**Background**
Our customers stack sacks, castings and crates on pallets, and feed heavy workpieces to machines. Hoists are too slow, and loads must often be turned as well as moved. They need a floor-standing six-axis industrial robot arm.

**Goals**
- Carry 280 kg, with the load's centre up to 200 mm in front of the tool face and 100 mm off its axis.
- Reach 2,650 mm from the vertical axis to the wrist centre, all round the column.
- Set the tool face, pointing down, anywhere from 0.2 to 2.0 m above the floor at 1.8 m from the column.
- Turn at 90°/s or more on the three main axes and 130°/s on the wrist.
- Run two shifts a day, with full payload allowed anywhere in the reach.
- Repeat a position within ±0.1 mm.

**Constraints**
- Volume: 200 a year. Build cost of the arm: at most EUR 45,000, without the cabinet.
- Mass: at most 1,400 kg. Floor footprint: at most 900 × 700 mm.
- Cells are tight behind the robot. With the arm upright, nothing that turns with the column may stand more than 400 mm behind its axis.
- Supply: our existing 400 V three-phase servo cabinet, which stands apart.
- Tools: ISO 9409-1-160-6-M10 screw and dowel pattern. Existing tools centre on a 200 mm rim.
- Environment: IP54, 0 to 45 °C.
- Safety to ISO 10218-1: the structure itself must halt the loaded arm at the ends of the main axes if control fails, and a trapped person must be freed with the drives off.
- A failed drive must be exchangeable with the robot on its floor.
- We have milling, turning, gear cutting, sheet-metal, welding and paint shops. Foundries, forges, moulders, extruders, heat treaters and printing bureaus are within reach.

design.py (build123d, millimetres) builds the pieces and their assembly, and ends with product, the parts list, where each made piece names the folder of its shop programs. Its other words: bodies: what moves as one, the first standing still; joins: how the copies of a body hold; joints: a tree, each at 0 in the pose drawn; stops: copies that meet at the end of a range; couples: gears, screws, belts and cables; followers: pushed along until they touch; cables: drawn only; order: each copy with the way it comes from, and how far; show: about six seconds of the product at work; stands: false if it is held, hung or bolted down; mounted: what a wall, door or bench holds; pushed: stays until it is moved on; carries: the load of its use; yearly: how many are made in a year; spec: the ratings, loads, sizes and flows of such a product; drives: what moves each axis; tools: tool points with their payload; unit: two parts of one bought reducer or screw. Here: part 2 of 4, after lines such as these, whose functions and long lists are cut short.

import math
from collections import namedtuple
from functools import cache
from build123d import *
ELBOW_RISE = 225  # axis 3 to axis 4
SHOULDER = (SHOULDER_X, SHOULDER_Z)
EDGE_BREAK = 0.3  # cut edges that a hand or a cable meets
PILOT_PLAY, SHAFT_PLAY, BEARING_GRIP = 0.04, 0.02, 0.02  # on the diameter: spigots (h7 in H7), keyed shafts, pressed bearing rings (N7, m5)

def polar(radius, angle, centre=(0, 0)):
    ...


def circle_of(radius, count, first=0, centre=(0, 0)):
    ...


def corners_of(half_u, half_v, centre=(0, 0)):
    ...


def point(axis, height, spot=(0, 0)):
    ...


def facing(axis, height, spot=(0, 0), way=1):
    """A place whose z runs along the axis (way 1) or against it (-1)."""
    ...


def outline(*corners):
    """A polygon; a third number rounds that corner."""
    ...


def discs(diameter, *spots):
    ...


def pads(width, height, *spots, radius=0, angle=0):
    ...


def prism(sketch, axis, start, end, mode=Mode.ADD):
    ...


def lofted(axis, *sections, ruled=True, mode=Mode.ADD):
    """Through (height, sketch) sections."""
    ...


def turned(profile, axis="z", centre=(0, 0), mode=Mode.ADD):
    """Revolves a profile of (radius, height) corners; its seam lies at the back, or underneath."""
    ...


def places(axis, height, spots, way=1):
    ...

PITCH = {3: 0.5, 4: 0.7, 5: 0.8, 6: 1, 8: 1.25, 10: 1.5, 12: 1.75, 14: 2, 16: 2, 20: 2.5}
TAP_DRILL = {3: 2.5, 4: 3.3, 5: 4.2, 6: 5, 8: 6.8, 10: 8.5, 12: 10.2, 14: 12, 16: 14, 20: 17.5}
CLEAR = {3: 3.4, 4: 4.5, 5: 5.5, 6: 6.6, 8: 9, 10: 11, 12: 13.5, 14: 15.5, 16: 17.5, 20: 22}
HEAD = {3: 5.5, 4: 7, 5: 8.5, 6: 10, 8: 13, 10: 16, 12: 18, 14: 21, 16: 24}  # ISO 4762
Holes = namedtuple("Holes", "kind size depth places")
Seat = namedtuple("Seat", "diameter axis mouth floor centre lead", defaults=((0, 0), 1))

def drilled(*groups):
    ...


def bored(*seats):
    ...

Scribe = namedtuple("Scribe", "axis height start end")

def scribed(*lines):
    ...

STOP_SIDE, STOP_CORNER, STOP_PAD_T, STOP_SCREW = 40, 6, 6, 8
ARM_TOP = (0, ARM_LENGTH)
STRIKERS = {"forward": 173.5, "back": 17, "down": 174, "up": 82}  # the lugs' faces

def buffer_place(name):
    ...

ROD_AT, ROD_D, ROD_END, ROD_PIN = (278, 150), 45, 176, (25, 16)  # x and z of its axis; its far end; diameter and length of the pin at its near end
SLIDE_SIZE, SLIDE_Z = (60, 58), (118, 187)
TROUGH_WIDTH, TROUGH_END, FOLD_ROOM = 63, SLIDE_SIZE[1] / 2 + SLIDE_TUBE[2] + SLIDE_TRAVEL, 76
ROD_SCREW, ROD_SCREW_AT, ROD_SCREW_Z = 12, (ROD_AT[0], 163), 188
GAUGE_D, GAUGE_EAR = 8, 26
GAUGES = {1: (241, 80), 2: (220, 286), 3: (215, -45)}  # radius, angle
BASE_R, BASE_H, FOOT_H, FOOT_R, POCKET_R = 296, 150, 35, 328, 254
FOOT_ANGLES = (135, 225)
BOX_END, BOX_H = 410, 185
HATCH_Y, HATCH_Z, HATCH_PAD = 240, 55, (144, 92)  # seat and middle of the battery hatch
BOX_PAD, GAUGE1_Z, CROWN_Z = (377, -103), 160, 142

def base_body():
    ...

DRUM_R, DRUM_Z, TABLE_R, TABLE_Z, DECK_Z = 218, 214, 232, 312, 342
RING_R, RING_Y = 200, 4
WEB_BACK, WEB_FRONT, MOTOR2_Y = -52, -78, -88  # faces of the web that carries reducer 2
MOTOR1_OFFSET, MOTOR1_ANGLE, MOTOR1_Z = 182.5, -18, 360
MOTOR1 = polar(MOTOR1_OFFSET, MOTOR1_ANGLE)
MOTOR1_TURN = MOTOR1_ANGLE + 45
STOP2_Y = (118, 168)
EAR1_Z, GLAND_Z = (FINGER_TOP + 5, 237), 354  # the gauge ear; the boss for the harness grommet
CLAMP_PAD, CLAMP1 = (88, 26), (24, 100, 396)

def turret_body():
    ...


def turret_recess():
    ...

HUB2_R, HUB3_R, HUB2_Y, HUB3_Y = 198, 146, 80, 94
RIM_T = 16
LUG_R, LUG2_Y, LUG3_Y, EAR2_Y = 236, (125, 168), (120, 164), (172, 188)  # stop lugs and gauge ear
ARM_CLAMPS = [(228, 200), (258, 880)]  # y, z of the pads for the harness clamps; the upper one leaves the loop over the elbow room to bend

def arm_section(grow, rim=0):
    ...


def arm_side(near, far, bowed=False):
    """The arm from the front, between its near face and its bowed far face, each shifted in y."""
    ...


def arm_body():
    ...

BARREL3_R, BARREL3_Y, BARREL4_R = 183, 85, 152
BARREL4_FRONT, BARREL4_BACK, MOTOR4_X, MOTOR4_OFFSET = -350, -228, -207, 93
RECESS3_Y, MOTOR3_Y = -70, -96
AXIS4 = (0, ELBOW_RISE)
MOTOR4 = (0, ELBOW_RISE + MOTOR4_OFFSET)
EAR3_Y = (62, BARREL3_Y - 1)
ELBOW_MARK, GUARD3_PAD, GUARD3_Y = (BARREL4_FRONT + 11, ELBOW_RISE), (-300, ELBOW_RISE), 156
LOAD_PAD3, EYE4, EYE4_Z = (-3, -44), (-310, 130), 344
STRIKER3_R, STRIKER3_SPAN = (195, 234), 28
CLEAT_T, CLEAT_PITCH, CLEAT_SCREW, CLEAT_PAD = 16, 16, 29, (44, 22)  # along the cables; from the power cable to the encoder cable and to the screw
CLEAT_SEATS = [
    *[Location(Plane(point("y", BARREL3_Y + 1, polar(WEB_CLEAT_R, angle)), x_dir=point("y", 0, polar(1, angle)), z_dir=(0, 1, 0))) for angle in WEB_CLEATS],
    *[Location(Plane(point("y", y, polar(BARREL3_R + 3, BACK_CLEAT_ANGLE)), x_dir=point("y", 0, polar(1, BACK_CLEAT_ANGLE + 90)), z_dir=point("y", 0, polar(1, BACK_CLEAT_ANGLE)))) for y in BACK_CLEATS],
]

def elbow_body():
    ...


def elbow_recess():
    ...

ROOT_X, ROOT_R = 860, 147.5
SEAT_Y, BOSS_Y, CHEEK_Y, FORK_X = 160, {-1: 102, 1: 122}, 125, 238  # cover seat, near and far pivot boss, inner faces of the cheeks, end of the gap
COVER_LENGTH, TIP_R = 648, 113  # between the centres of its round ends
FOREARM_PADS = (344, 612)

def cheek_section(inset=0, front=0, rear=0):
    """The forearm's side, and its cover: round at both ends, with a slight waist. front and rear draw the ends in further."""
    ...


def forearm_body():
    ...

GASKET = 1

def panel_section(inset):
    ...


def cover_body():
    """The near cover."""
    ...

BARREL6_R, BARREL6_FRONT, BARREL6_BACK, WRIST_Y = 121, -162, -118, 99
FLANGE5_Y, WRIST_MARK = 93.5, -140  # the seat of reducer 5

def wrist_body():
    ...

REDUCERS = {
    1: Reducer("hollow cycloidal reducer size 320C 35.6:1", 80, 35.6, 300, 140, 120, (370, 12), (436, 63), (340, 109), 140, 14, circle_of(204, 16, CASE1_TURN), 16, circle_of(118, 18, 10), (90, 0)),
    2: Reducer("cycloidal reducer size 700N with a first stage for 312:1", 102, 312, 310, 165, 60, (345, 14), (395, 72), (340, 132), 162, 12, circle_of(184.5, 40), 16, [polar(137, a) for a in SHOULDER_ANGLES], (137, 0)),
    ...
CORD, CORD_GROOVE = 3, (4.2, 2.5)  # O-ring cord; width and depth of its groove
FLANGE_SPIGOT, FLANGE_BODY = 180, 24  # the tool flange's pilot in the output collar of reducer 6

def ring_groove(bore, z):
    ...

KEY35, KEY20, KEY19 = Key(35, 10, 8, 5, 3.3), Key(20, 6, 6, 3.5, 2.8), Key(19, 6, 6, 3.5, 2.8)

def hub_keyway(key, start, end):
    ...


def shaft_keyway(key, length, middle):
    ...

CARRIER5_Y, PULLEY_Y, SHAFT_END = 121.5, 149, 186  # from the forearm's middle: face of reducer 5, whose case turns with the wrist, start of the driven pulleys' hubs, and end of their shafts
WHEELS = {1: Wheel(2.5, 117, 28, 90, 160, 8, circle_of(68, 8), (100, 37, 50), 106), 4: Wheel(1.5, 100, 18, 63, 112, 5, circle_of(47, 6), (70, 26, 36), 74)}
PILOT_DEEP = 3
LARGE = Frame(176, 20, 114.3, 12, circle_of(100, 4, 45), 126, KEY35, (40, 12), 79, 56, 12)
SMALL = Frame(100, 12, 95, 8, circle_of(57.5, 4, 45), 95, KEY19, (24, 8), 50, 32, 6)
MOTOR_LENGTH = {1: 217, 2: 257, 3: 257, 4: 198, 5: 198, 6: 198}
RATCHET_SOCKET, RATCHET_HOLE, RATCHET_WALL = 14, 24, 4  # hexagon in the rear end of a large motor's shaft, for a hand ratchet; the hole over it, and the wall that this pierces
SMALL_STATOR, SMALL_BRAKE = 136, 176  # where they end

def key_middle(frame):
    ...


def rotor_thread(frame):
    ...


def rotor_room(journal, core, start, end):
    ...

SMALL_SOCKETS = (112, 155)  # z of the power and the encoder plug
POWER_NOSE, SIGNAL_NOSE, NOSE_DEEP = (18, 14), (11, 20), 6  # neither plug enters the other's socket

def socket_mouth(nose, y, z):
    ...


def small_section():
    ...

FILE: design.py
@cache
def make_small_stator():
    spigot = (SMALL.spigot - PILOT_PLAY) / 2
    with BuildPart() as stator:
        prism(pads(SMALL.side, SMALL.side, radius=6), "z", 0, SMALL.flange)
        turned([(0, -5), (spigot - 0.5, -5), (spigot, -4.5), (spigot, 1), (0, 1)])
        prism(small_section(), "z", SMALL.flange, SMALL_STATOR)
        rotor_room(12.04, 28, 18, SMALL_STATOR - 8)
        socket_mouth(POWER_NOSE, SMALL.side / 2, SMALL_SOCKETS[0])
        drilled(Holes("drill", CLEAR[SMALL.screw], SMALL.flange, places("z", SMALL.flange, SMALL.spots)))
    return stator.part


@cache
def make_small_brake():
    with BuildPart() as brake:
        prism(small_section(), "z", 0, SMALL_BRAKE - SMALL_STATOR)
        rotor_room(12.5, 36, 10, 22)
        socket_mouth(SIGNAL_NOSE, SMALL.side / 2, SMALL_SOCKETS[1] - SMALL_STATOR)
    return brake.part


@cache
def make_small_encoder():
    with BuildPart() as encoder:
        prism(pads(100, 64, radius=3) + pads(64, 84, radius=3), "z", 0, MOTOR_LENGTH[4] - SMALL_BRAKE)
        prism(discs(24), "z", 0, 16, Mode.SUBTRACT)
    return encoder.part


@cache
def make_small_rotor():
    shaft = (KEY19.shaft - SHAFT_PLAY) / 2
    with BuildPart() as rotor:
        turned([(0, -50), (shaft - 0.8, -50), (shaft, -49.2), (shaft, -8), (12, -8), (12, 18.05), (27, 18.05), (27, SMALL_STATOR - 8.05), (12, SMALL_STATOR - 8.05), (12, SMALL_STATOR + 11), (35, SMALL_STATOR + 11),
                (35, SMALL_STATOR + 21), (8, SMALL_STATOR + 21), (8, SMALL_BRAKE + 12), (0, SMALL_BRAKE + 12)])
        shaft_keyway(KEY19, SMALL.key_length, key_middle(SMALL))
        drilled(rotor_thread(SMALL))
    return rotor.part


@cache
def make_round_plug():
    """Keyed power plug of a large motor, standing on y = 0."""
    with BuildPart() as plug:
        prism(pads(40, 40, radius=4), "y", 0, 10)
        turned([(0, 10), (19, 10), (19, 20), (16, 21), (16, 34, 2), (0, 34)], "y")
        prism(discs(5.5, *corners_of(16, 16)), "y", 10, 13)  # screws
        prism(pads(*POWER_NOSE, radius=2), "y", -NOSE_DEEP, 0)
    return plug.part


@cache
def make_block_plug(length, height, nose):
    with BuildPart() as plug:
        prism(pads(30, length, radius=3), "y", 0, height)
        fillet(plug.faces().sort_by(Axis.Y)[-1].edges(), 2)
        prism(pads(*nose, radius=2), "y", -NOSE_DEEP, 0)
    return plug.part


# ---------------------------------------------------------------- standard parts
@cache
def make_screw(standard, d, length):
    tip = [(0, -length), (d / 2 - 0.5, -length), (d / 2, 0.5 - length)]
    with BuildPart() as screw:
        if standard == "ISO4762":
            r, top = HEAD[d] / 2, d
            turned([*tip, (d / 2, 0), (r, 0), (r, 0.9 * d), (r - 0.09 * d, d), (0, d)])
        elif standard == "ISO7380":
            r, top = {3: 2.85, 4: 3.8, 5: 4.75, 6: 5.25, 8: 7}[d], 0.55 * d
            turned([*tip, (d / 2, 0), (r, 0), (r, 0.08 * d), (0.8 * r, 0.33 * d), (0.42 * r, top), (0, top)])
        elif standard == "ISO10642":
            top = 0
            turned([*tip, (d / 2, -0.62 * d), (1.12 * d, 0), (0, 0)])
        else:
            top = 0
            turned([*tip, (d / 2, 0), (0, 0)])
        with BuildSketch() as socket:
            RegularPolygon(d * (0.41 if standard == "ISO4762" else 0.28), 6, major_radius=False)
        prism(socket.sketch, "z", top, top - 0.45 * d, Mode.SUBTRACT)
    return screw.part


@cache
def make_ring(bore, outside, width):
    with BuildPart() as ring:
        turned([(bore / 2, 0), (outside / 2, 0), (outside / 2, width), (bore / 2, width)])
    return ring.part


BEARINGS = {"6003": (17, 35, 10), "6005": (25, 47, 12), "6205": (25, 52, 15), "61814": (70, 90, 10), "61820": (100, 125, 13), "61922": (110, 150, 20)}


@cache
def make_bearing_ring(number, inner):
    """The row of balls is drawn as a collar in the outer ring, which runs in the inner ring's race"""
    bore, outside, width = BEARINGS[number]
    play, land, row = 0 if inner else 0.05, (bore + 0.32 * (outside - bore)) / 2, (bore + 0.18 * (outside - bore)) / 2
    race = [(land + play, 0), (land + play, 0.3 * width + play), (row + play, 0.3 * width + play), (row + play, 0.7 * width - play), (land + play, 0.7 * width - play), (land + play, width)]
    with BuildPart() as ring:
        turned([*race, *[((bore if inner else outside) / 2, z) for z in (width, 0)]])
    return ring.part


@cache
def make_shaft_seal(shaft, outside, width):
    """Its open side, at z = 0, faces the grease."""
    r, out = shaft / 2, outside / 2
    with BuildPart() as seal:
        turned([(out, 0), (out, width), (r + 1, width), (r - 0.3, 0.35 * width), (r + 2, 0.25 * width), (r + 2.4, width - 2), (out - 2, width - 2), (out - 2, 0)])
    return seal.part


@cache
def make_o_ring(bore, cord):
    with BuildPart() as ring:
        Torus((bore + cord) / 2, cord / 2)
    return ring.part


# Diamond pins
# A spigot centres each joint and the pin only clocks it: its head bears on two lands along y, and is relieved along x, toward the spigot.
# It is pressed in to its shoulder, at z = 0, and the floor of the hole over its head keeps it there.
DOWEL_D, DOWEL_DEEP, DOWEL_GRIP = 10, 12, 0.02  # the shank is p6 in H7
DOWEL_HEAD, DOWEL_HIGH, DOWEL_PLAY, DOWEL_LEAD, DOWEL_COLLAR = 12, 14, 0.06, (1.2, 3), (11.6, 2)
DIAMOND = (10, 15)  # the diagonals of the relief, which leave lands of 2


def head_hole(place):
    return Holes("ream", DOWEL_HEAD, DOWEL_HIGH - 1, [place])


@cache
def make_dowel():
    shank, head, (short, long), (taper, lead) = (DOWEL_D + DOWEL_GRIP) / 2, (DOWEL_HEAD - DOWEL_PLAY) / 2, DIAMOND, DOWEL_LEAD
    relief = discs(2 * long) - outline((short / 2, 0), (0, long / 2), (-short / 2, 0), (0, -long / 2))
    with BuildPart() as dowel:
        turned([(0, -DOWEL_DEEP), (shank - 1, -DOWEL_DEEP), (shank, 1 - DOWEL_DEEP), (shank, 0), (head, 0), (head, DOWEL_HIGH - lead), (head - taper, DOWEL_HIGH), (0, DOWEL_HIGH)])
        prism(relief, "z", 0, DOWEL_HIGH, Mode.SUBTRACT)
        prism(discs(DOWEL_COLLAR[0]), "z", 0, DOWEL_COLLAR[1])
    return dowel.part


# Stock mitre gears, carburised and ground: z is the distance from the cones' apex.
MITRE_MODULE, MITRE_TEETH, MITRE_FACE, MITRE_TOE, MITRE_BACK = 2.5, 24, 12, 22, 54


def mitre_gap(cone):
    """One tooth gap on the back cone at that distance from the apex."""
    scale_down, pitch = cone / (MITRE_MODULE * MITRE_TEETH / math.sqrt(2)), MITRE_MODULE * MITRE_TEETH / math.sqrt(2)
    count = MITRE_TEETH * math.sqrt(2)
    flank = []
    for height in (-1.25, -0.2, 1.3):
        radius = pitch + height * MITRE_MODULE
        half = math.pi / count - tooth_half_angle(MITRE_MODULE, count, radius, 0.3)
        flank.append(((radius * math.cos(half) - pitch) * scale_down, radius * math.sin(half) * scale_down))
    with BuildSketch(Plane((cone / math.sqrt(2), 0, cone / math.sqrt(2)), x_dir=(1, 0, -1), z_dir=(1, 0, 1))) as gap:
        with BuildLine():
            side = ThreePointArc(*flank)
            other = mirror(side, Plane.XZ).edge()
            Line(side @ 0, other @ 0)
            Line(side @ 1, other @ 1)
        make_face()
    return gap.sketch


def make_mitre_gear():
    heel, lift = MITRE_MODULE * MITRE_TEETH / 2, MITRE_MODULE / math.sqrt(2)
    cone = heel * math.sqrt(2)
    toe = 1 - MITRE_FACE / cone
    with BuildPart() as gear:
        turned([(10, MITRE_TOE), (16, MITRE_TOE), ((heel - 2 * lift) * toe, (heel + 2 * lift) * toe), ((heel + lift) * toe, (heel - lift) * toe), (heel + lift, heel - lift), (24, 36), (16, 36), (16, MITRE_BACK), (10, MITRE_BACK)])
        gap = loft([mitre_gap(cone - MITRE_FACE - 1), mitre_gap(cone + 1)], mode=Mode.PRIVATE)
        with PolarLocations(0, MITRE_TEETH, 180 / MITRE_TEETH):
            add(gap, mode=Mode.SUBTRACT)
        hub_keyway(KEY20, MITRE_TOE - 3, MITRE_BACK)
    return gear.part


# Belts and pulleys are HTD 8M, 20 wide.
BELT_PITCH, BELT_LINE, BELT_Y, BELT_WIDTH = 8, 0.69, 158.5, 20
DRIVER_TEETH, DRIVEN_TEETH = 22, 33
BELT_LENGTH = {5: 960, 6: 1280}


def pulley_radius(teeth):
    return round(teeth * BELT_PITCH / (2 * math.pi) - BELT_LINE, 2)


def belt_centres(axis):
    free = BELT_LENGTH[axis] - BELT_PITCH * (DRIVER_TEETH + DRIVEN_TEETH) / 2
    return round(free / 2 - (pulley_radius(DRIVEN_TEETH) - pulley_radius(DRIVER_TEETH)) ** 2 / free, 1)


def make_belt(axis):
    """Round the driven pulley at the origin. It is drawn to its teeth's roots"""
    span, large, small = belt_centres(axis), pulley_radius(DRIVEN_TEETH), pulley_radius(DRIVER_TEETH)
    angle = math.degrees(math.acos((large - small) / span))
    with BuildPart() as belt:
        for back, mode in ((2.3, Mode.ADD), (0, Mode.SUBTRACT)):
            with BuildSketch() as loop:
                with BuildLine():
                    a = CenterArc((0, 0), large + back, angle, 360 - 2 * angle)
                    b = CenterArc((span, 0), small + back, -angle, 2 * angle)
                    Line(a @ 0, b @ 1)
                    Line(a @ 1, b @ 0)
                make_face()
            prism(loop.sketch, "z", 0, BELT_WIDTH, mode)
    return belt.part


SOCKET_SCREWS = corners_of(65, 16)


def make_base_socket():
    """Bulkhead housing of size 24B with its own gasket and locking studs; behind the plate, its insert and the frame that grips the cables."""
    with BuildPart() as socket:
        prism(pads(140, 43, radius=4), "z", 0, 4)
        prism(pads(118, 41, radius=5), "z", 4, 28)
        prism(pads(106, 31, radius=3), "z", 16, 28, Mode.SUBTRACT)
        prism(pads(104, 30, radius=2), "z", -22, 0)
        prism(discs(6, (-30, 20), (30, 20)), "y", 19, 24)
        prism(discs(6, (-30, 20), (30, 20)), "y", -24, -19)
        drilled(Holes("drill", CLEAR[4], 4, places("z", 4, SOCKET_SCREWS)))
    return socket.part


BATTERY_SCREWS = [(-42, 0), (42, 0)]


def make_battery():
    """Holder with two lithium cells."""
    with BuildPart() as battery:
        prism(pads(94, 42, radius=3), "z", 0, 3)
        prism(pads(72, 42, radius=3), "z", 3, 12)
        prism(discs(18.5, (-10, 13), (10, 13)), "x", -26, 26)
        drilled(Holes("drill", CLEAR[3], 3, places("z", 3, BATTERY_SCREWS)))
    return battery.part


# The twelve cables' diameters, and their places in the bundle; those of motors 1 and 2 lie outside and leave it first.
POWER_D, SIGNAL_D = {1: 14, 2: 24, 3: 20, 4: 10, 5: 10, 6: 10}, 7
POWER_SLOT = {1: (13, -24), 2: (-6, -34), 3: (0, -11), 4: (0, 14), 5: (-12, 3), 6: (12, 3)}
SIGNAL_SLOT = {1: (24, -16), 2: (-17, -20), 3: (17, -8), 4: (-17, -8), 5: (-11, 14), 6: (11, 14)}
BUNDLE_Y = 14  # shift that centres all twelve in the tube of axis 1


def cable_holes(*axes):
    with BuildSketch() as holes:
        for axis in axes:
            add(discs(POWER_D[axis], POWER_SLOT[axis]) + discs(SIGNAL_D, SIGNAL_SLOT[axis]))
    return holes.sketch


# Grommets, seal and bushes are slit to each hole, and go round the finished harness; the slits aren't drawn
def make_grommet(hole, opening, wall):
    """Rubber grommet in a wall from z = 0 down to -wall."""
    with BuildPart() as grommet:
        turned([(0, 2), (hole / 2 + 3, 2), (hole / 2 + 3, 0), (hole / 2, 0), (hole / 2, -wall), (hole / 2 + 0.8, -wall), (hole / 2 - 1, -wall - 3), (0, -wall - 3)])
        prism(opening, "z", 2, -wall - 3, Mode.SUBTRACT)
    return grommet.part


BUTTON_HOLE = 12


def make_button_cap(wall):
    """Sealing cap of a push button, in a wall below z = 0; its plunger ends 0.6 over the switch."""
    r = BUTTON_HOLE / 2
    with BuildPart() as cap:
        turned([(0, 2.8), (4.5, 2.8, 1), (5.5, 1), (8, 1), (8, 0), (r, 0), (r, -wall), (r + 0.6, -wall), (r - 0.4, -wall - 1.5), (r - 1.2, -wall - 1.5), (r - 1.2, 0.2), (2, 1.8), (2, -wall - 2.4), (0, -wall - 2.4)])
    return cap.part


def make_ratchet_cap():
    """Rubber plug over the ratchet's socket, in the encoder's end wall below z = 0."""
    r = RATCHET_HOLE / 2
    with BuildPart() as cap:
        turned([(0, 2), (r + 3, 2), (r + 3, 0), (r, 0), (r, -RATCHET_WALL), (r + 0.8, -RATCHET_WALL), (r - 1, -RATCHET_WALL - 3), (0, -RATCHET_WALL - 3)])
    return cap.part


LUG_T, LUG_BARREL = 1.5, (14, 0, 14)  # the earth lug's tongue, and the mouth of its barrel


def make_earth_lug():
    with BuildPart() as lug:
        prism(pads(26, 13, (6.5, 0), radius=6) - discs(6.4), "z", 0, LUG_T)
        prism(discs(9, LUG_BARREL[:2]), "z", LUG_T, LUG_BARREL[2])
    return lug.part


BUNDLE_R, CLAMP_SCREWS, CLAMP_T, CLAMP_WIDTH = 24, [(-35, 0), (35, 0)], 2, 20


@cache
def make_harness_clamp():
    """Saddle on z = 0; the bundle runs along y."""
    r = BUNDLE_R + CLAMP_T
    with BuildPart() as clamp:
        prism(outline((-43, 0), (43, 0), (43, CLAMP_T), (r, CLAMP_T, 2), (r, BUNDLE_R + r, r - 0.5), (-r, BUNDLE_R + r, r - 0.5), (-r, CLAMP_T, 2), (-43, CLAMP_T)), "y", -CLAMP_WIDTH / 2, CLAMP_WIDTH / 2)
        prism(pads(2 * BUNDLE_R, 4 * BUNDLE_R, radius=BUNDLE_R - 0.5), "y", -CLAMP_WIDTH / 2, CLAMP_WIDTH / 2, Mode.SUBTRACT)
        drilled(Holes("drill", CLEAR[6], CLAMP_T, places("z", CLAMP_T, CLAMP_SCREWS)))
    return clamp.part


# ---------------------------------------------------------------- castings
R1, R2, R3, R4, R5, R6 = (REDUCERS[axis] for axis in range(1, 7))
PLUG = 10  # grease plugs: each reducer is filled at one face, and the old grease leaves at the other
EYE = 16  # threads for lifting eyes: four in the feet carry the robot, and each heavy casting has its own


def dowel_hole(place):
    return Holes("ream", DOWEL_D, DOWEL_DEEP, [place])


def grease_way(place, length, plug=PLUG):
    return {"grease way": Holes("blind", TAP_DRILL[plug], length, [place]), "grease plug": Holes("tap", plug, plug + 2 * PITCH[plug], [place])}


def eye_holes(*spots):
    return Holes("tap", EYE, 28, spots)


def gauge_hole(axis, across_axis, height, way, centre=(0, 0), through=0):
    return Holes("ream through" if through else "ream", GAUGE_D, through or 12, [facing(across_axis, height, polar(*GAUGES[axis], centre), way)])


def radial(axis, height, radius, angle, centre=(0, 0)):
    """A place on a cylinder about that axis."""
    return Location(Plane(point(axis, height, polar(radius, angle, centre)), x_dir=point(axis, 1), z_dir=point(axis, 0, polar(1, angle))))


def mark_holes(axis, height, spots, way):
    return Holes("tap", 4, 6, places(axis, height, spots, way))


CARRIER1_Z, BASE_DECK_Z, FLOOR_RECESS, BOX_SIDE = 105, 72, 7, 205
ANCHORS = [polar(296, angle + turn) for angle in FOOT_ANGLES for turn in (-7, 7)] + [(x, side * y) for x, y in ((180, 219), (248, 203)) for side in (-1, 1)]
FLOOR_D, FLOOR_SCREWS = 460, [polar(221, side * (33 + 42 * k)) for side in (1, -1) for k in range(4)]
AT_EARTH = facing("z", BASE_DECK_Z, (0, 88), -1)
OUTLET1, OUTLET1_Z, BASE_PLUG = (-20.5, 53), 88.5, 16  # the old grease of reducer 1 leaves between two carrier screws, toward the far side
AT_BASE_PLUG = facing("y", HATCH_Y - 5, (OUTLET1[0], OUTLET1_Z))
TUBE1_SCREWS = circle_of(52, 4, 45)
REAR_Z, REAR_WINDOW = 90, (244, 116)
REAR_SCREWS = [(y, REAR_Z + z) for y in (-134, 0, 134) for z in (-68, 68)]
HATCH_SCREWS = [(x, HATCH_Z + z) for x in (-62, 0, 62) for z in (-36, 36)]
BASE_SEATS = [Seat(R1.carrier, "z", CARRIER1_Z + 6, CARRIER1_Z), Seat(90, "z", BASE_DECK_Z, CARRIER1_Z), Seat(FLOOR_D, "z", 0, FLOOR_RECESS, lead=0)]
BASE_HOLES = {
    "anchors": Holes("drill", CLEAR[20], FOOT_H, places("z", FOOT_H, ANCHORS)),
    "lifting eyes": Holes("tap through", EYE, FOOT_H, places("z", FOOT_H, [polar(296, angle) for angle in FOOT_ANGLES] + [(214, side * 204) for side in (-1, 1)])),
    "anchor dowels": Holes("ream", 12, 20, places("z", 0, [polar(252, angle) for angle in FOOT_ANGLES], -1)),
    "carrier screws": Holes("drill", CLEAR[R1.out_m], CARRIER1_Z - BASE_DECK_Z, places("z", CARRIER1_Z, R1.out_spots)),
    "carrier dowel": dowel_hole(facing("z", CARRIER1_Z, R1.dowel)),
    "tube screws": Holes("tap", 6, 14, places("z", BASE_DECK_Z, TUBE1_SCREWS, -1)),
    "floor plate screws": Holes("tap", 5, 12, places("z", FLOOR_RECESS, FLOOR_SCREWS, -1)),
    "rear plate screws": Holes("tap", 6, 13, places("x", BOX_END, REAR_SCREWS)),
    "hatch screws": Holes("tap", 4, 9, places("y", -HATCH_Y, HATCH_SCREWS, -1)),
    "earth screw": Holes("tap", 6, 14, [AT_EARTH]),
    "pad on the box": Holes("tap", 5, 10, places("z", BOX_H + 8, [(BOX_PAD[0] + x, BOX_PAD[1]) for x in (-20, 20)])),
    "stop rod": Holes("drill", ROD_D, BOX_SIDE - TROUGH_END, [facing("y", BOX_SIDE, ROD_AT)]),
    "stop rod's pin": Holes("blind", ROD_PIN[0], ROD_PIN[1] + 2, [facing("y", -TROUGH_END, ROD_AT)]),
    "stop rod's screw": Holes("drill", CLEAR[ROD_SCREW], ROD_SCREW_Z - ROD_AT[1], [facing("z", ROD_SCREW_Z, ROD_SCREW_AT)]),
    "zero gauge": gauge_hole(1, "z", GAUGE1_Z, 1),
    "grease outlet": Holes("blind", 6, CARRIER1_Z - OUTLET1_Z, [facing("z", CARRIER1_Z, OUTLET1)]),
    **grease_way(AT_BASE_PLUG, HATCH_Y - 5 - OUTLET1[1], BASE_PLUG),
}


@cache
def base_rooms():
    plan = [(150, 96), (238, 104), (314, 176), (BOX_END - 22, 174)]
    with BuildPart() as box:
        prism(outline(*[(x, y, 10) for x, y in plan], *[(x, -y, 10) for x, y in plan[::-1]]), "z", 14, BOX_H)
        prism(outline((-190, 10), (190, 10), (186, BOX_H - 16, 50), (-186, BOX_H - 16, 50)), "x", 140, BOX_END, Mode.INTERSECT)
        prism(discs(500), "z", BASE_DECK_Z + 2, 200, Mode.SUBTRACT)
        prism(pads(FOLD_ROOM + 26, 160, (ROD_AT[0], ROD_AT[1] + 30), radius=24), "y", -BOX_SIDE, BOX_SIDE, Mode.SUBTRACT)  # walls of the stop's trough
    with BuildPart() as front:
        turned([(200, 28), (274, 28, 8), (270, 92, 45), (230, 128, 6), (213, 128, 6), (213, 99), (200, 80)])
        prism(outline((0, 0), polar(400, 158), polar(400, 202)), "z", 0, BASE_H, Mode.INTERSECT)
    with BuildPart() as rooms:
        turned([(0, -20), (212, -20), (212, 28), (228, 36, 8), (228, 102, 8), (214, 102, 6), (188, BASE_DECK_Z + 4, 20), (142, BASE_DECK_Z + 4), (138, BASE_DECK_Z), (0, BASE_DECK_Z)])
        prism(pads(600, 2 * HATCH_Y - 48), "z", -20, BASE_H, Mode.INTERSECT)
        prism(pads(30, 80, (OUTLET1[0], 195)), "z", BASE_DECK_Z + 4, BASE_H, Mode.SUBTRACT)  # rib for the grease way
        add(front.part)
        add(box.part)
        prism(pads(*REAR_WINDOW, (0, REAR_Z), radius=14), "x", BOX_END - 30, BOX_END + 20)
        prism(pads(104, 52, (0, HATCH_Z), radius=8), "y", -HATCH_Y - 10, -190)
        turned([(0, CARRIER1_Z + 6), (190, CARRIER1_Z + 6, 5), (192, BASE_H + 10), (0, BASE_H + 10)])  # well for the reducer's case
    return rooms.part


@cache
def stop_trough():
    """It is wider at both ends, where a tube's folds bulge. Its near end opens in the box's top beside the turret"""
    with BuildPart() as trough:
        prism(pads(TROUGH_WIDTH, 2 * TROUGH_END, (ROD_AT[0], 0), radius=4), "z", SLIDE_Z[0] - 4, BOX_H + 10)
        for side in (-1, 1):
            turned([(0, side * 60), (FOLD_ROOM / 2, side * 60, 8), (FOLD_ROOM / 2, side * TROUGH_END, 9), (0, side * TROUGH_END)], "y", ROD_AT)
    return trough.part


def make_base():
    with BuildPart() as base:
        add(base_body())
        add([base_rooms(), stop_trough()], mode=Mode.SUBTRACT)
        bored(*BASE_SEATS)
        drilled(*BASE_HOLES.values())
    return base.part


GEAR1_ROOF = 298
LEAD_HOLE, LEAD_HOLE_D, GLAND_D, GLAND_LIP = (-20, 432), 60, 76, 10  # both holes pass the motors' plugs
SCREW_RING, SCREW_RING_Y = (121, 154), WEB_FRONT + 2  # the faced ring under the carrier screws
OUTLET2, OUTLET2_GROOVE = polar(104, 270, SHOULDER), (12, 4)  # a groove under the carrier leads the old grease of reducer 2 to this plug
GUARD2_SCREWS = [(17, 628), (20, 574)]
MOTOR1_SPOTS = circle_of(100, 4, MOTOR1_TURN + 45, MOTOR1)
TURRET_PLUGS = [facing("z", DECK_Z, (96, 76)), facing("y", DRUM_R, (0, 266)), facing("y", WEB_FRONT, OUTLET2, -1)]


def about(centre, spots):
    return [(centre[0] + u, centre[1] + v) for u, v in spots]


TURRET_SEATS = {
    "reducer 1": Seat(R1.spigot[0], "z", DRUM_Z, DRUM_Z + 34),
    "bearing": Seat(BEARINGS["61820"][1], "z", GEAR1_ROOF, 312),
    "seal": Seat(110, "z", 312, 328),
    "motor 1": Seat(LARGE.spigot, "z", MOTOR1_Z, MOTOR1_Z - 8, MOTOR1),
    "reducer 2": Seat(R2.carrier, "y", WEB_BACK + 6, WEB_BACK, SHOULDER),
    "motor 2": Seat(LARGE.spigot, "y", MOTOR2_Y, MOTOR2_Y + 8, SHOULDER),
}

TURRET_HOLES = {
    "case screws": Holes("tap", R1.case_m, 27, places("z", DRUM_Z, R1.case_spots, -1)),
    "motor 1 screws": Holes("tap", LARGE.screw, 23, places("z", MOTOR1_Z, MOTOR1_SPOTS)),
    "carrier screws": Holes("drill", CLEAR[R2.out_m], WEB_BACK - WEB_FRONT, places("y", WEB_BACK, about(SHOULDER, R2.out_spots))),
    "carrier dowel": dowel_hole(facing("y", WEB_BACK, about(SHOULDER, [R2.dowel])[0])),
    "motor 2 screws": Holes("tap", LARGE.screw, 23, places("y", MOTOR2_Y, about(SHOULDER, LARGE.spots), -1)),
    "guard screws": Holes("tap", 8, 16, places("y", RING_Y, GUARD2_SCREWS)),
    "stop screws": Holes("tap", STOP_SCREW, 18, [buffer_place("forward"), buffer_place("back")]),
    "clamp screws": Holes("tap", 6, 12, places("z", CLAMP1[2], about(CLAMP1, CLAMP_SCREWS))),
    **grease_way(TURRET_PLUGS[0], DECK_Z - GEAR1_ROOF),
    "vent and outlet plugs": Holes("tap through", PLUG, 26, TURRET_PLUGS[1:]),
    "lifting eyes": eye_holes(facing("x", 34, (-17, 601)), facing("z", TABLE_Z, polar(210, 60))),
    "zero gauge of axis 1": gauge_hole(1, "z", EAR1_Z[0], -1, through=EAR1_Z[1] - EAR1_Z[0]),
    "zero gauge of axis 2": gauge_hole(2, "y", STOP2_Y[1], 1, SHOULDER),
}


@cache
def turret_rooms():
    with BuildPart() as rooms:
        turned([(0, DRUM_Z - 20), (160, DRUM_Z - 20), (159, 256), (196, 256, 10), (196, 292, 10), (160, 292), (152, GEAR1_ROOF + 3, 6), (74, GEAR1_ROOF + 3), (71, GEAR1_ROOF), (46, GEAR1_ROOF),
                (46, GLAND_Z - GLAND_LIP), (GLAND_D / 2, GLAND_Z - GLAND_LIP), (GLAND_D / 2, GLAND_Z + 10), (0, GLAND_Z + 10)])
        turned([(0, 255), (44, 255, 4), (44, 290), (68, 290, 8), (68, 330, 8), (45, 330), (45, MOTOR1_Z + 20), (0, MOTOR1_Z + 20)], centre=MOTOR1)
        prism(outline((-100, -48), (-212, -48, 14), (-234, 18, 60), (-220, 70, 60), (-202, 108, 14), (-100, 108)), "z", TABLE_Z + 2, 356)  # pocket in the neck
        turned([(0, RING_Y + 10), (179, RING_Y + 10), (178, WEB_BACK + 6, 4), (42, WEB_BACK + 6), (42, MOTOR2_Y - 20), (0, MOTOR2_Y - 20)], "y", SHOULDER)
        prism(discs(LEAD_HOLE_D, LEAD_HOLE), "y", WEB_FRONT - 6, WEB_BACK + 6)
    return rooms.part


def make_turret():
    with BuildPart() as turret:
        add(turret_body())
        add(turret_recess(), mode=Mode.SUBTRACT)
        add(turret_rooms(), mode=Mode.SUBTRACT)
        bored(*TURRET_SEATS.values())
        prism(discs(2 * SCREW_RING[1], SHOULDER) - discs(2 * SCREW_RING[0], SHOULDER), "y", WEB_FRONT - 1, SCREW_RING_Y, Mode.SUBTRACT)
        with BuildSketch() as groove:
            SlotArc(Edge.make_line(SHOULDER, OUTLET2), OUTLET2_GROOVE[0])
        prism(groove.sketch, "y", WEB_BACK + 1, WEB_BACK - OUTLET2_GROOVE[1], Mode.SUBTRACT)
        drilled(*TURRET_HOLES.values())
    return turret.part


ARM_WALL, FAR_WALL = 17, 24  # the far wall leads the twist from axis 1 round the windows
CARRIER3_Y, HUB2_BACK, HUB3_BACK = 100, 142, 131
ARM_WINDOWS = [(335, 86, 190), (770, 70, 140), (960, 60, 90)]  # z, width, height
ARM_PLUGS = [facing("y", HUB2_BACK, (0, 0)), facing("y", HUB2_BACK, (0, -110)), facing("y", HUB3_BACK, ARM_TOP)]
ARM_SEATS = {"reducer 2": Seat(R2.spigot[0], "y", HUB2_Y, HUB2_Y + 32), "reducer 3": Seat(R3.carrier, "y", HUB3_Y, CARRIER3_Y, ARM_TOP)}
ARM_HOLES = {
    "case screws": Holes("tap", R2.case_m, 23, places("y", HUB2_Y, R2.case_spots, -1)),
    "carrier screws": Holes("drill", CLEAR[R3.out_m], HUB3_BACK - CARRIER3_Y, places("y", CARRIER3_Y, about(ARM_TOP, R3.out_spots), -1)),
    "carrier dowel": dowel_hole(facing("y", CARRIER3_Y, about(ARM_TOP, [R3.dowel])[0], -1)),
    "spot faces": Holes("counterbore", 26, 2, places("y", HUB3_BACK, about(ARM_TOP, R3.out_spots))),
    "stop screws": Holes("tap", STOP_SCREW, 18, [buffer_place("down"), buffer_place("up")]),
    "clamp screws": Holes("tap", 6, 12, [spot for y, z in ARM_CLAMPS for spot in places("y", y, about((0, z), CLAMP_SCREWS))]),
    "grease plugs": Holes("tap through", PLUG, 24, ARM_PLUGS),
    "lifting eye": eye_holes(radial("y", 118, HUB3_R - 5, 58, ARM_TOP)),
    "zero gauge of axis 2": gauge_hole(2, "y", EAR2_Y[1], 1, through=EAR2_Y[1] - EAR2_Y[0]),
    "zero gauge of axis 3": gauge_hole(3, "y", LUG3_Y[0], -1, ARM_TOP, LUG3_Y[1] - LUG3_Y[0]),
}


@cache
def arm_rooms():
    with BuildPart() as beam:
        prism(arm_section(-ARM_WALL), "y", 90, 280)
        prism(arm_side(ARM_WALL, RIM_T - FAR_WALL), "x", -300, 300, Mode.INTERSECT)
        prism(discs(2 * HUB2_R + 8) + discs(2 * HUB3_R + 8, ARM_TOP), "y", 80, 290, Mode.SUBTRACT)
    with BuildPart() as rooms:
        add(beam.part)
        for z, width, height in ARM_WINDOWS:
            prism(pads(width, height, (0, z), radius=width / 2 - 2), "y", 170, 300)
        turned([(0, HUB2_Y - 20), (163, HUB2_Y - 20), (162, 120, 2), (0, 120)], "y")
        turned([(0, HUB2_BACK), (169, HUB2_BACK, 10), (173, 300), (0, 300)], "y")
        turned([(0, HUB3_Y - 20), (46, HUB3_Y - 20), (45, 108, 4), (0, 108)], "y", ARM_TOP)
        turned([(0, HUB3_BACK), (122, HUB3_BACK, 6), (126, 300), (0, 300)], "y", ARM_TOP)
    return rooms.part


def make_lower_arm():
    with BuildPart() as arm:
        add(arm_body())
        add(arm_rooms(), mode=Mode.SUBTRACT)
        bored(*ARM_SEATS.values())
        drilled(*ARM_HOLES.values())
    return arm.part


FLANGE3_Y, FLANGE4_X, GEAR4_WALL = CARRIER3_Y - R3.spigot[1], BARREL4_FRONT + 30, -255
GUARD3_SCREWS = about(GUARD3_PAD, [(0, -20), (0, 20)])
ELBOW_SEATS = {
    "reducer 3": Seat(R3.spigot[0], "y", FLANGE3_Y, FLANGE3_Y - 52),
    "motor 3": Seat(LARGE.spigot, "y", MOTOR3_Y, MOTOR3_Y + 8),
    "reducer 4 flange": Seat(R4.flange[0] + 2, "x", BARREL4_FRONT, FLANGE4_X, AXIS4),
    "reducer 4": Seat(R4.spigot[0], "x", FLANGE4_X, FLANGE4_X + 20, AXIS4),
    "bearing": Seat(BEARINGS["61814"][1], "x", GEAR4_WALL, GEAR4_WALL + 10, AXIS4),
    "seal": Seat(80, "x", GEAR4_WALL + 10, GEAR4_WALL + 20, AXIS4),
    "motor 4": Seat(SMALL.spigot, "x", MOTOR4_X, MOTOR4_X - 7, MOTOR4, 2),  # an O-ring lies in its chamfer
}
PLUG4_X, VENT4_ANGLE, TUBE4_HOLE = -280, 40, 66
ELBOW_PLUGS = [facing("y", GUARD3_Y, (PLUG4_X, ELBOW_RISE)), facing("y", RECESS3_Y, (118, 0), -1), radial("x", PLUG4_X, BARREL4_R, VENT4_ANGLE, AXIS4)]
ELBOW_LINE = Scribe("y", -BARREL4_R - 3, *about(ELBOW_MARK, [(-9, 0), (9, 0)]))
ELBOW_HOLES = {
    "case 3 screws": Holes("tap", R3.case_m, 23, places("y", FLANGE3_Y, R3.case_spots)),
    "motor 3 screws": Holes("tap", LARGE.screw, 23, places("y", MOTOR3_Y, LARGE.spots, -1)),
    "case 4 screws": Holes("tap", R4.case_m, 16, places("x", FLANGE4_X, about(AXIS4, R4.case_spots), -1)),
    "motor 4 screws": Holes("tap", SMALL.screw, 16, places("x", MOTOR4_X, about(MOTOR4, SMALL.spots))),
    "guard screws": Holes("tap", 8, 16, places("y", GUARD3_Y, GUARD3_SCREWS)),
    "zero mark": mark_holes("y", -BARREL4_R - 3, about(ELBOW_MARK, [(0, -8), (0, 8)]), -1),
    "load pad": Holes("tap", 8, 14, places("z", BARREL3_R + 8, about(LOAD_PAD3, [(0, -40), (0, 40)]))),
    "cleat screws": Holes("tap", 6, 10, [seat * Pos(CLEAT_SCREW, 0) for seat in CLEAT_SEATS]),
    **grease_way(ELBOW_PLUGS[0], 38),
    "outlet of reducer 3": Holes("tap through", PLUG, 23, ELBOW_PLUGS[1:2]),
    "vent of reducer 4": Holes("tap through", PLUG, 30, ELBOW_PLUGS[2:]),
    "lifting eyes": eye_holes(facing("z", EYE4_Z, EYE4), radial("y", 120, STRIKER3_R[1], STRIKERS["up"] + 9)),
    "zero gauge": gauge_hole(3, "y", EAR3_Y[1], 1, through=EAR3_Y[1] - EAR3_Y[0]),
}


NECK_WIDEST = [(-232, 168, 10), (-232, 104, 12), (-196, 86, 20), (-176, 44, 5), (-144, 112, 150), (-80, 168, 4)]
NECK_POCKET = [
    (-120, [(-232, 172, 10), (-232, 142, 12), (-202, 128, 20), (-184, 104, 5), (-160, 132, 60), (-118, 172, 4)]), (-56, NECK_WIDEST), (0, NECK_WIDEST),
    (BARREL3_Y + 20, [(-232, 168, 10), (-232, 116, 12), (-200, 104, 20), (-178, 84, 5), (-150, 120, 100), (-100, 168, 4)]),
]


@cache
def elbow_rooms():
    with BuildPart() as rooms:
        turned([(0, BARREL3_Y + 20), (169, BARREL3_Y + 20), (167, FLANGE3_Y), (134, FLANGE3_Y), (133, -48, 6), (42, -48), (42, MOTOR3_Y + 15), (52, MOTOR3_Y + 15), (52, MOTOR3_Y - 20), (0, MOTOR3_Y - 20)], "y")
        turned([(0, BARREL4_FRONT - 20), (118, BARREL4_FRONT - 20), (118, -292), (124, -290, 4), (124, GEAR4_WALL - 10, 10), (88, GEAR4_WALL + 3, 5), (56, GEAR4_WALL + 3), (53, GEAR4_WALL),
                (TUBE4_HOLE / 2, GEAR4_WALL), (TUBE4_HOLE / 2, BARREL4_BACK + 42), (0, BARREL4_BACK + 42)], "x", AXIS4)
        turned([(0, -297), (27, -297, 4), (28, MOTOR4_X + 20), (0, MOTOR4_X + 20)], "x", MOTOR4)
        lofted("y", *[(y, outline(*corners)) for y, corners in NECK_POCKET])
    return rooms.part


def make_elbow_housing():
    with BuildPart() as elbow:
        add(elbow_body())
        add(elbow_recess(), mode=Mode.SUBTRACT)
        add(elbow_rooms(), mode=Mode.SUBTRACT)
        bored(*ELBOW_SEATS.values())
        drilled(*ELBOW_HOLES.values())
        scribed(ELBOW_LINE)
    return elbow.part


# Forearm, of aluminium to spare axes 2 and 3. Its hollow, windows
POCKET_Z, CHEEK_FLOOR, WALL_Y = 91, 138, 122
ROOT_WALL, ROOT_BORE = 25, 96
ROOT_SCREW, ROOT_SCREWS, ROOT_DOWEL = 10, circle_of(128, 16, 11.25), (-105, 0)  # they hold the hub on the root's face, from inside its skirt
MILLED_PLAY = 0.1  # of a spigot in a milled seat; it also lets the caps of both cheeks line up before they are clamped
WRIST_MOTORS = {5: (belt_centres(5), 1), 6: (belt_centres(6), -1)}  # x, side
PLATE_SCREWS = corners_of(58, 70)
COVER_SCREW_X, COVER_SCREW_Y = (130, 290, 450, 610), 151
SUPPORT_Y, SUPPORT_FLOAT, CAP_SEAT, PIVOT_HOLE = 112, 1, 160, 138  # reducer 5 alone holds the wrist along its axis, so the support bearing floats
CAP_SCREWS, CAP5_SCREWS = circle_of(88, 6), circle_of(89, 20)
FORK_WINDOW, FORK_WALL, FORK_SCREWS = 156, 18, corners_of(76, 76)  # the window lets a driver reach the screws of reducer 4


def cover_screw_places(side):
    """On the forearm's top and underside, sunk just below the skin."""
    top = cheek_section().edges().sort_by(Axis.Y)[-1]
    heights = [round(top.intersect(Plane.YZ.offset(x))[0].Y, 1) for x in COVER_SCREW_X]
    return [facing("z", way * z, (x, side * COVER_SCREW_Y), way) for x, z in zip(COVER_SCREW_X, heights) for way in (1, -1)]


FOREARM_SEATS = {
    "hub": Seat(ROOT_BORE, "x", ROOT_X, ROOT_X - ROOT_WALL),
    "input cap": Seat(CAP_SEAT, "y", CHEEK_FLOOR, BOSS_Y[1]),
    "bearing cap": Seat(CAP_SEAT, "y", -CHEEK_FLOOR, SUPPORT_FLOAT - SUPPORT_Y),
}
COVER_SCREWS = cover_screw_places(-1) + cover_screw_places(1)
FOREARM_LINES = [Scribe("y", -ROOT_R - 3, (ROOT_X - 16, 0), (ROOT_X + 2, 0)), Scribe("x", -TIP_R - 2, (-CHEEK_Y - 19, 0), (-CHEEK_Y - 1, 0))]
FOREARM_HOLES = {
    "carrier screw heads": Holes("drill", HEAD[R4.out_m] + 2, ROOT_WALL, places("x", ROOT_X, R4.out_spots)),
    "hub screws": Holes("tap", ROOT_SCREW, 25, places("x", ROOT_X, ROOT_SCREWS)),
    "dowel": head_hole(facing("x", ROOT_X, ROOT_DOWEL)),
    "input cap screws": Holes("tap through", 8, CHEEK_FLOOR - BOSS_Y[1], places("y", CHEEK_FLOOR, CAP5_SCREWS)),
    "cap screws": Holes("tap", 6, 13, places("y", -CHEEK_FLOOR, CAP_SCREWS, -1)),
    **{f"plate {axis} screws": Holes("tap through", 8, 17, places("y", side * WALL_Y, about((x, 0), PLATE_SCREWS), side)) for axis, (x, side) in WRIST_MOTORS.items()},
    "cover screws": Holes("drill", CLEAR[5], 23, COVER_SCREWS),
    "cover countersinks": Holes("countersink", 11.2, 0, COVER_SCREWS),
    "fork plate screws": Holes("tap", 5, 11, places("x", FORK_X, FORK_SCREWS, -1)),
    "zero mark": mark_holes("y", -ROOT_R - 3, [(ROOT_X - 8, z) for z in (-8, 8)], -1),
    "load pads": Holes("tap", 8, 12, places("z", 122, [(x, y) for x in FOREARM_PADS for y in (-42, 42)])),
}


def pocket_section(start):
    with BuildSketch() as sketch:
        with Locations(((start + COVER_LENGTH + POCKET_Z) / 2, 0)):
            RectangleRounded(COVER_LENGTH + POCKET_Z - start, 2 * POCKET_Z, 20)
        with Locations((COVER_LENGTH + POCKET_Z, 0)):
            Rectangle(2 * POCKET_Z, 300, mode=Mode.SUBTRACT)
        with Locations((COVER_LENGTH, 0)):
            Circle(POCKET_Z)
    return sketch.sketch


@cache
def belt_pockets():
    """Under each cover: outline and floor of the pocket over the cheek, and of the deeper one for the motor plate."""
    return [(pocket_section(0) + discs(198), CHEEK_FLOOR), (pocket_section(FORK_X + 20), WALL_Y)]


@cache
def forearm_rooms():
    inner = ROOT_X - ROOT_WALL
    with BuildPart() as rooms:
        prism(pads(2 * 106, 2 * 90, radius=8), "x", FORK_X + FORK_WALL, 690)
        prism(discs(FORK_WINDOW), "x", FORK_X - 20, FORK_X + FORK_WALL + 5)
        turned([(0, 640), (84, 640), (104, 740), (114, inner - 2, 12), (86, inner + 3), (83, inner), (40, inner), (40, ROOT_X + 20), (0, ROOT_X + 20)], "x")
        for x, side in WRIST_MOTORS.values():
            prism(pads(150, 112, (x + 14, 0), radius=8), "y", side * 80, side * (SEAT_Y + 15))
            prism(discs(PIVOT_HOLE), "y", side * (BOSS_Y[side] - 10), side * (SEAT_Y + 15))
        prism(pads(230, 130, (600, 0), radius=50), "y", 80, SEAT_Y + 15)  # hand holes
        prism(pads(130, 110, (350, 0), radius=40), "y", -SEAT_Y - 15, -80)
    return rooms.part


def make_forearm():
    with BuildPart() as forearm:
        add(forearm_body())
        chamfer(forearm.faces().sort_by(Axis.X)[-1].edges(), EDGE_BREAK)
        for side in (-1, 1):
            for sketch, floor in belt_pockets():
                prism(sketch, "y", side * floor, side * (SEAT_Y + 20), Mode.SUBTRACT)
        add(forearm_rooms(), mode=Mode.SUBTRACT)
        bored(*FOREARM_SEATS.values())
        drilled(*FOREARM_HOLES.values())
        scribed(*FOREARM_LINES)
    return forearm.part


LUG, LUG_Z, LUG_Y = (22, 11), POCKET_Z - 0.2, 143
COVER_INSIDE = [(-3, 11, 0, 0), (9, 11.5, 0, 0), (18, 14.5, 2, 3), (25, 23, 5, 11), (29, 34, 9, 22), (30.5, 42, 11, 28)]


def cover_holes(side):
    return Holes("tap through", 5, 13, [facing("z", way * LUG_Z, (x, side * COVER_SCREW_Y), way) for x in COVER_SCREW_X for way in (1, -1)])


def lug_spots(z):
    return [(x, way * z) for x in COVER_SCREW_X for way in (1, -1)]


@cache
def cover_room():
    seat = SEAT_Y + GASKET
    with BuildPart() as room:
        lofted("y", *[(-seat - high, cheek_section(*row)) for high, *row in COVER_INSIDE], ruled=False)
        lofted("y", (-seat - 10, panel_section(1)), (-seat - 25, panel_section(2)), (-seat - 37.5, panel_section(14.5)))
        prism(pads(LUG[0], 40, *lug_spots(LUG_Z - LUG[1] + 20)), "y", -seat + 4, -seat - 6, Mode.SUBTRACT)  # a shelf for each lug
    return room.part


@cache
def cover_casting():
    with BuildPart() as cover:
        add(cover_body())
        add(cover_room(), mode=Mode.SUBTRACT)
        prism(pads(*LUG, *lug_spots(LUG_Z - LUG[1] / 2)), "y", -SEAT_Y - GASKET, -LUG_Y)
    return cover.part


def make_near_cover():
    with BuildPart() as cover:
        add(cover_casting())
        drilled(cover_holes(-1))
    return cover.part


def make_far_cover():
    with BuildPart() as cover:
        add(mirror(cover_casting(), Plane.XZ, mode=Mode.PRIVATE))
        drilled(cover_holes(1))
    return cover.part


SHIM_T = 1  # a shim under each bevel sleeve is picked from 0.7 to 1.3, in steps of 0.05, to set its gear's mounting distance and the backlash
SLEEVE_FLOOR, SLEEVE_NOSE, SLEEVE_SEAT, SLEEVE_END = 40, MITRE_BACK, WRIST_Y + SHIM_T, 132  # from the wrist centre
SLEEVE_PILOT, SLEEVE_D = 72, BEARINGS["61922"][0]
SLEEVE_SCREWS = circle_of(45.5, 6, 30)
WRIST_PLUGS = places("x", 63, [(-24, 0), (4, 0)])  # fill and vent; the grease leaves through reducers 5 and 6, by the plugs in the input cap and the tool flange
WRIST_SEATS = {
    "reducer 6": Seat(R6.spigot[0], "x", BARREL6_FRONT, -134),
    "sleeve flange": Seat(SLEEVE_D + 2, "x", -134, -WRIST_Y, lead=0),
    "front sleeve": Seat(SLEEVE_PILOT, "x", -WRIST_Y, -SLEEVE_FLOOR),
    "side sleeve": Seat(SLEEVE_PILOT, "y", -WRIST_Y, -SLEEVE_FLOOR),
    "reducer 5 flange": Seat(R5.flange[0] + 4, "y", BARREL6_R, FLANGE5_Y, lead=0),
    "reducer 5": Seat(R5.spigot[0], "y", FLANGE5_Y, CARRIER5_Y - R5.end - 1.5),
}
WRIST_LINE = Scribe("y", -BARREL6_R, (BARREL6_FRONT - 2, 0), (WRIST_MARK - 10, 0))
WRIST_HOLES = {
    "case 6 screws": Holes("tap", R6.case_m, 17, places("x", BARREL6_FRONT, R6.case_spots, -1)),
    "front sleeve screws": Holes("tap", 8, 18, places("x", -WRIST_Y, SLEEVE_SCREWS, -1)),
    "side sleeve screws": Holes("tap", 8, 18, places("y", -WRIST_Y, SLEEVE_SCREWS, -1)),
    "case 5 screws": Holes("tap", R5.case_m, 16, places("y", FLANGE5_Y, R5.case_spots)),
    "zero mark": mark_holes("y", -BARREL6_R - 3, [(WRIST_MARK, z) for z in (-8, 8)], -1),
    "zero gauge": Holes("ream", 6, 10, [facing("z", BARREL6_R + 3, (BARREL6_FRONT + 9, 0))]),  # a gauge on the tool flange's dowel hole meets it at the zero of axis 6
    "grease plugs": Holes("tap through", PLUG, 27, WRIST_PLUGS),
}


@cache
def wrist_rooms():
    with BuildPart() as rooms:
        turned([(0, -WRIST_Y - 20), (32, -WRIST_Y - 20), (32, -41), (38, -41), (38, 39.5), (76, 39.5, 2), (77, BARREL6_R + 10), (0, BARREL6_R + 10)], "y")
        turned([(0, BARREL6_FRONT - 20), (32, BARREL6_FRONT - 20), (32, -41), (35, -41), (35, -5), (0, -5)], "x")
    return rooms.part


def make_wrist_housing():
    with BuildPart() as wrist:
        add(wrist_body())
        add(wrist_rooms(), mode=Mode.SUBTRACT)
        bored(*WRIST_SEATS.values())
        drilled(*WRIST_HOLES.values())
        scribed(WRIST_LINE)
    return wrist.part


# ---------------------------------------------------------------- turned pieces
# Each profile is (outside, inside): corners (radius, z) from the low end to the high end. A piece without a through bore has no inside.
def of_revolution(outside, inside=()):
    turned([*outside, *(inside[::-1] if inside else [(0, outside[-1][1]), (0, outside[0][1])])])


def chamfered(steps, edge=0.5, bore=False):
    """Corners of a row of (diameter, from, to) steps, with every outer edge broken."""
    way, corners = -1 if bore else 1, []
    for k, (d, start, end) in enumerate(steps):
        for z, other, sign in ((start, steps[k - 1] if k else None, 1), (end, steps[k + 1] if k + 1 < len(steps) else None, -1)):
            sharp = other is None or way * (d - other[0]) > 2 * edge
            corners += [(d / 2 - way * edge, z), (d / 2, z + sign * edge)][::sign] if sharp else [(d / 2, z)]
    return corners


BACKLASH = 0.05  # times the module


def tooth_half_angle(module, teeth, radius, backlash):
    def involute(angle):
        return math.tan(angle) - angle

    pitch, pressure = module * teeth / 2, math.radians(20)
    base = pitch * math.cos(pressure)
    return (math.pi * module / 2 - backlash / 2) / (2 * pitch) + involute(pressure) - involute(math.acos(min(base / radius, 1)))


def cut_teeth(module, teeth, start_z, end_z):
    pitch = module * teeth / 2
    root, start = pitch - 1.25 * module, max(pitch * math.cos(math.radians(20)), pitch - 1.25 * module)
    radii = [start, start + 0.3 * (pitch + 1.1 * module - start), pitch + 1.1 * module]
    flank = [polar(r, 180 / teeth - math.degrees(tooth_half_angle(module, teeth, r, BACKLASH * module))) for r in radii]
    with BuildSketch() as gap:
        with BuildLine():
            side = ThreePointArc(*flank)
            other = mirror(side, Plane.XZ).edge()
            foot = [(root, flank[0][1] * root / start * way) for way in (1, -1)] if start > root + 0.1 else []
            Polyline(side @ 0, *foot, other @ 0)
            Polyline(side @ 1, (pitch + 2 * module, 0), other @ 1)
        make_face()
    tool = prism(gap.sketch, "z", start_z, end_z, Mode.PRIVATE)
    with PolarLocations(0, teeth, 180 / teeth):
        add(tool, mode=Mode.SUBTRACT)


def wheel_profile(axis):
    wheel = WHEELS[axis]
    hub, start, end = wheel.hub
    outside = chamfered([(wheel.module * (wheel.teeth + 2), 0, wheel.width), (wheel.shoulder, wheel.width, start), (hub + BEARING_GRIP, start, end)])
    return outside, chamfered([(wheel.pilot, 0, PILOT_DEEP), (wheel.bore, PILOT_DEEP, end)], bore=True)


def wheel_holes(axis):
    wheel = WHEELS[axis]
    mouths = places("z", wheel.width, wheel.spots)
    return {"screws": Holes("drill", CLEAR[wheel.screw], wheel.width, mouths), "heads": Holes("counterbore", {5: 10, 8: 15}[wheel.screw], wheel.screw + 1, mouths)}


def centre_gear(axis):
    wheel = WHEELS[axis]
    with BuildPart() as gear:
        of_revolution(*wheel_profile(axis))
        drilled(*wheel_holes(axis).values())
        cut_teeth(wheel.module, wheel.teeth, -1, wheel.width + 1)
    return gear.part


def make_centre_gear_1():
    return centre_gear(1)


def make_centre_gear_4():
    return centre_gear(4)


# z = 0 bears on the motor shaft's collar. washer: where the end washer lies.
Pinion = namedtuple("Pinion", "teeth length width hub key washer")
PINIONS = {1: Pinion(29, 88, 32, 58, KEY35, 70), 4: Pinion(24, 68, 22, 31, KEY19, 68)}


def pinion_profile(axis):
    pinion = PINIONS[axis]
    start = pinion.length - pinion.width
    recess = [(46, pinion.washer, pinion.length)] if pinion.washer < pinion.length else []
    return chamfered([(pinion.hub, 0, start), (WHEELS[axis].module * (pinion.teeth + 2), start, pinion.length)]), chamfered([(pinion.key.shaft, 0, pinion.washer), *recess], bore=True)


def motor_pinion(axis):
    pinion = PINIONS[axis]
    with BuildPart() as gear:
        of_revolution(*pinion_profile(axis))
        cut_teeth(WHEELS[axis].module, pinion.teeth, pinion.length - pinion.width - 1, pinion.length + 1)
        hub_keyway(pinion.key, 0, pinion.washer)
    return gear.part


def make_pinion_1():
    return motor_pinion(1)


def make_pinion_4():
    return motor_pinion(4)


# z = 0 is the flange's seat; the pilot carries an O-ring.
Tube = namedtuple("Tube", "bore outside length flange thick pilot pilot_length screw spots")
TUBE4_SCREWS = circle_of(39, 4, 45)
TUBES = {1: Tube(75, 85, 264, 118, 8, 90, 30, 6, TUBE1_SCREWS), 4: Tube(52, 60, 214, 92, 6, 66, 22, 5, TUBE4_SCREWS)}
TUBE_RING_Z = 12
TUBE_NOSE, TUBE_NOSE_ANGLE = {1: 80.4, 4: 56.1}, 20  # each tube enters its shaft seal against the lip, on a cone to DIN 3760 that starts at this diameter
SEAL_LIP, SEAL_GROOVE = 8, (57, 4.5)  # the harness seal snaps behind a lip in tube 4; diameter and width of the groove


def tube_profile(axis):
    tube = TUBES[axis]
    outside = chamfered([(tube.flange, -tube.thick, 0), (tube.pilot - MILLED_PLAY, 0, tube.pilot_length), (tube.outside, tube.pilot_length, tube.length)], 1)
    cone = (tube.outside - TUBE_NOSE[axis]) / 2 / math.tan(math.radians(TUBE_NOSE_ANGLE))
    nose = [(tube.outside / 2, tube.length - cone), (TUBE_NOSE[axis] / 2, tube.length)]
    return outside[:-2] + nose, chamfered([(tube.bore, -tube.thick, tube.length)], 1.5, bore=True)


def tube_ring(axis):
    return round(TUBES[axis].pilot - 2 * CORD_GROOVE[1], 1)


def tube_holes(axis):
    tube = TUBES[axis]
    return {"screws": Holes("drill", CLEAR[tube.screw], tube.thick, places("z", -tube.thick, tube.spots, -1))}


def cable_tube(axis):
    with BuildPart() as tube:
        of_revolution(*tube_profile(axis))
        ring_groove(tube_ring(axis), TUBE_RING_Z)
        if axis == 4:
            lip = SEAL_LIP - TUBES[axis].thick
            prism(discs(SEAL_GROOVE[0]), "z", lip, lip + SEAL_GROOVE[1], Mode.SUBTRACT)
        drilled(*tube_holes(axis).values())
    return tube.part


def make_cable_tube_1():
    return cable_tube(1)


def make_cable_tube_4():
    return cable_tube(4)


# Forearm hub: z = 0 is its face on the forearm, and its skirt covers the screws of reducer 4 and its own. The heads of both rings bear on turned iron.
HUB_FLOOR, HUB_LENGTH, HUB_SPIGOT = 18, 77, 6
HUB_SEAT_TOP, HUB_LEDGE, SKIRT_R = HUB_FLOOR + 5, HUB_FLOOR + 7.5, 140
HUB_TURNED = (chamfered([(ROOT_BORE - MILLED_PLAY, -HUB_SPIGOT, 0), (2 * ROOT_R, 0, 2)], 1)[:-2],
              chamfered([(TUBES[4].pilot, -HUB_SPIGOT, HUB_FLOOR), (R4.carrier, HUB_FLOOR, HUB_SEAT_TOP), (2 * SKIRT_R - 6, HUB_SEAT_TOP, HUB_LEDGE)], 1, bore=True))
HUB_SKIRT = [(ROOT_R - 1.5, HUB_LENGTH, 1), (SKIRT_R + 1, HUB_LENGTH, 1), (SKIRT_R, HUB_LEDGE, 1)]  # as cast
OUTLET4_R, HUB_PLUG = 42, radial("z", HUB_FLOOR / 2, ROOT_R, 270)  # the old grease of reducer 4 leaves underneath
HUB_HOLES = {
    "carrier screws": Holes("drill", CLEAR[R4.out_m], HUB_FLOOR, places("z", 0, R4.out_spots, -1)),
    "forearm screws": Holes("drill", CLEAR[ROOT_SCREW], HUB_SEAT_TOP, places("z", 0, ROOT_SCREWS, -1)),
    "carrier dowel": Holes("ream through", DOWEL_D, HUB_FLOOR, [facing("z", 0, R4.dowel, -1)]),
    "forearm dowel": dowel_hole(facing("z", 0, ROOT_DOWEL, -1)),
    "tube screws": Holes("tap", 5, 14, places("z", -HUB_SPIGOT, TUBE4_SCREWS, -1)),
    "grease outlet": Holes("blind", 6, HUB_FLOOR / 2, [facing("z", HUB_FLOOR, (0, -OUTLET4_R))]),
    **grease_way(HUB_PLUG, ROOT_R - OUTLET4_R),
}


def make_forearm_hub():
    with BuildPart() as hub:
        of_revolution(HUB_TURNED[0] + HUB_SKIRT, HUB_TURNED[1])
        drilled(*HUB_HOLES.values())
    return hub.part


# Tool flange; z = 0 is its face. Rim, threads and dowel hole are those of ISO 9409-1-160-6-M10, and a tool centres on the rim: the bore is smaller than the standard's.
FLANGE_LIP, FLANGE_T, FLANGE_BORE = 4, 28, (46, 18)
FLANGE_PROFILE = chamfered([(FLANGE_SPIGOT - PILOT_PLAY, -FLANGE_T, -FLANGE_LIP), (200, -FLANGE_LIP, 0)], 1)
FLANGE_HOLES = {
    "tool screws": Holes("tap", 10, 17, places("z", 0, circle_of(80, 6))),
    "tool dowel": dowel_hole(facing("z", 0, (0, 80))),
    "carrier screws": Holes("tap", R6.out_m, 16, places("z", -FLANGE_T, R6.out_spots, -1)),
    "carrier dowel": dowel_hole(facing("z", -FLANGE_T, R6.dowel, -1)),
    "grease plug": Holes("tap through", PLUG, FLANGE_T - FLANGE_BORE[1], [Pos(0, 0, -FLANGE_BORE[1])]),
}


def make_tool_flange():
    with BuildPart() as flange:
        of_revolution(FLANGE_PROFILE)
        bored(Seat(FLANGE_BORE[0], "z", 0, -FLANGE_BORE[1]))
        drilled(*FLANGE_HOLES.values())
    return flange.part


# Bevel cartridge, used twice; z is the distance from the wrist centre. The side one is sealed against the belt; the front one lets grease through to reducer 6.
BEVEL_SEAL, SLEEVE_RING_Z = (32, 45, 7), 70
BEVEL_BEARINGS = (SLEEVE_NOSE, SLEEVE_END - BEARINGS["6205"][2])
SHOULDERS = (SLEEVE_NOSE + BEARINGS["6205"][2], BEVEL_BEARINGS[1])
SLEEVE_JOURNAL, SLEEVE_BORE, SHAFT_ENDS = SLEEVE_D + BEARING_GRIP, BEARINGS["6205"][1] - BEARING_GRIP, KEY20.shaft - SHAFT_PLAY
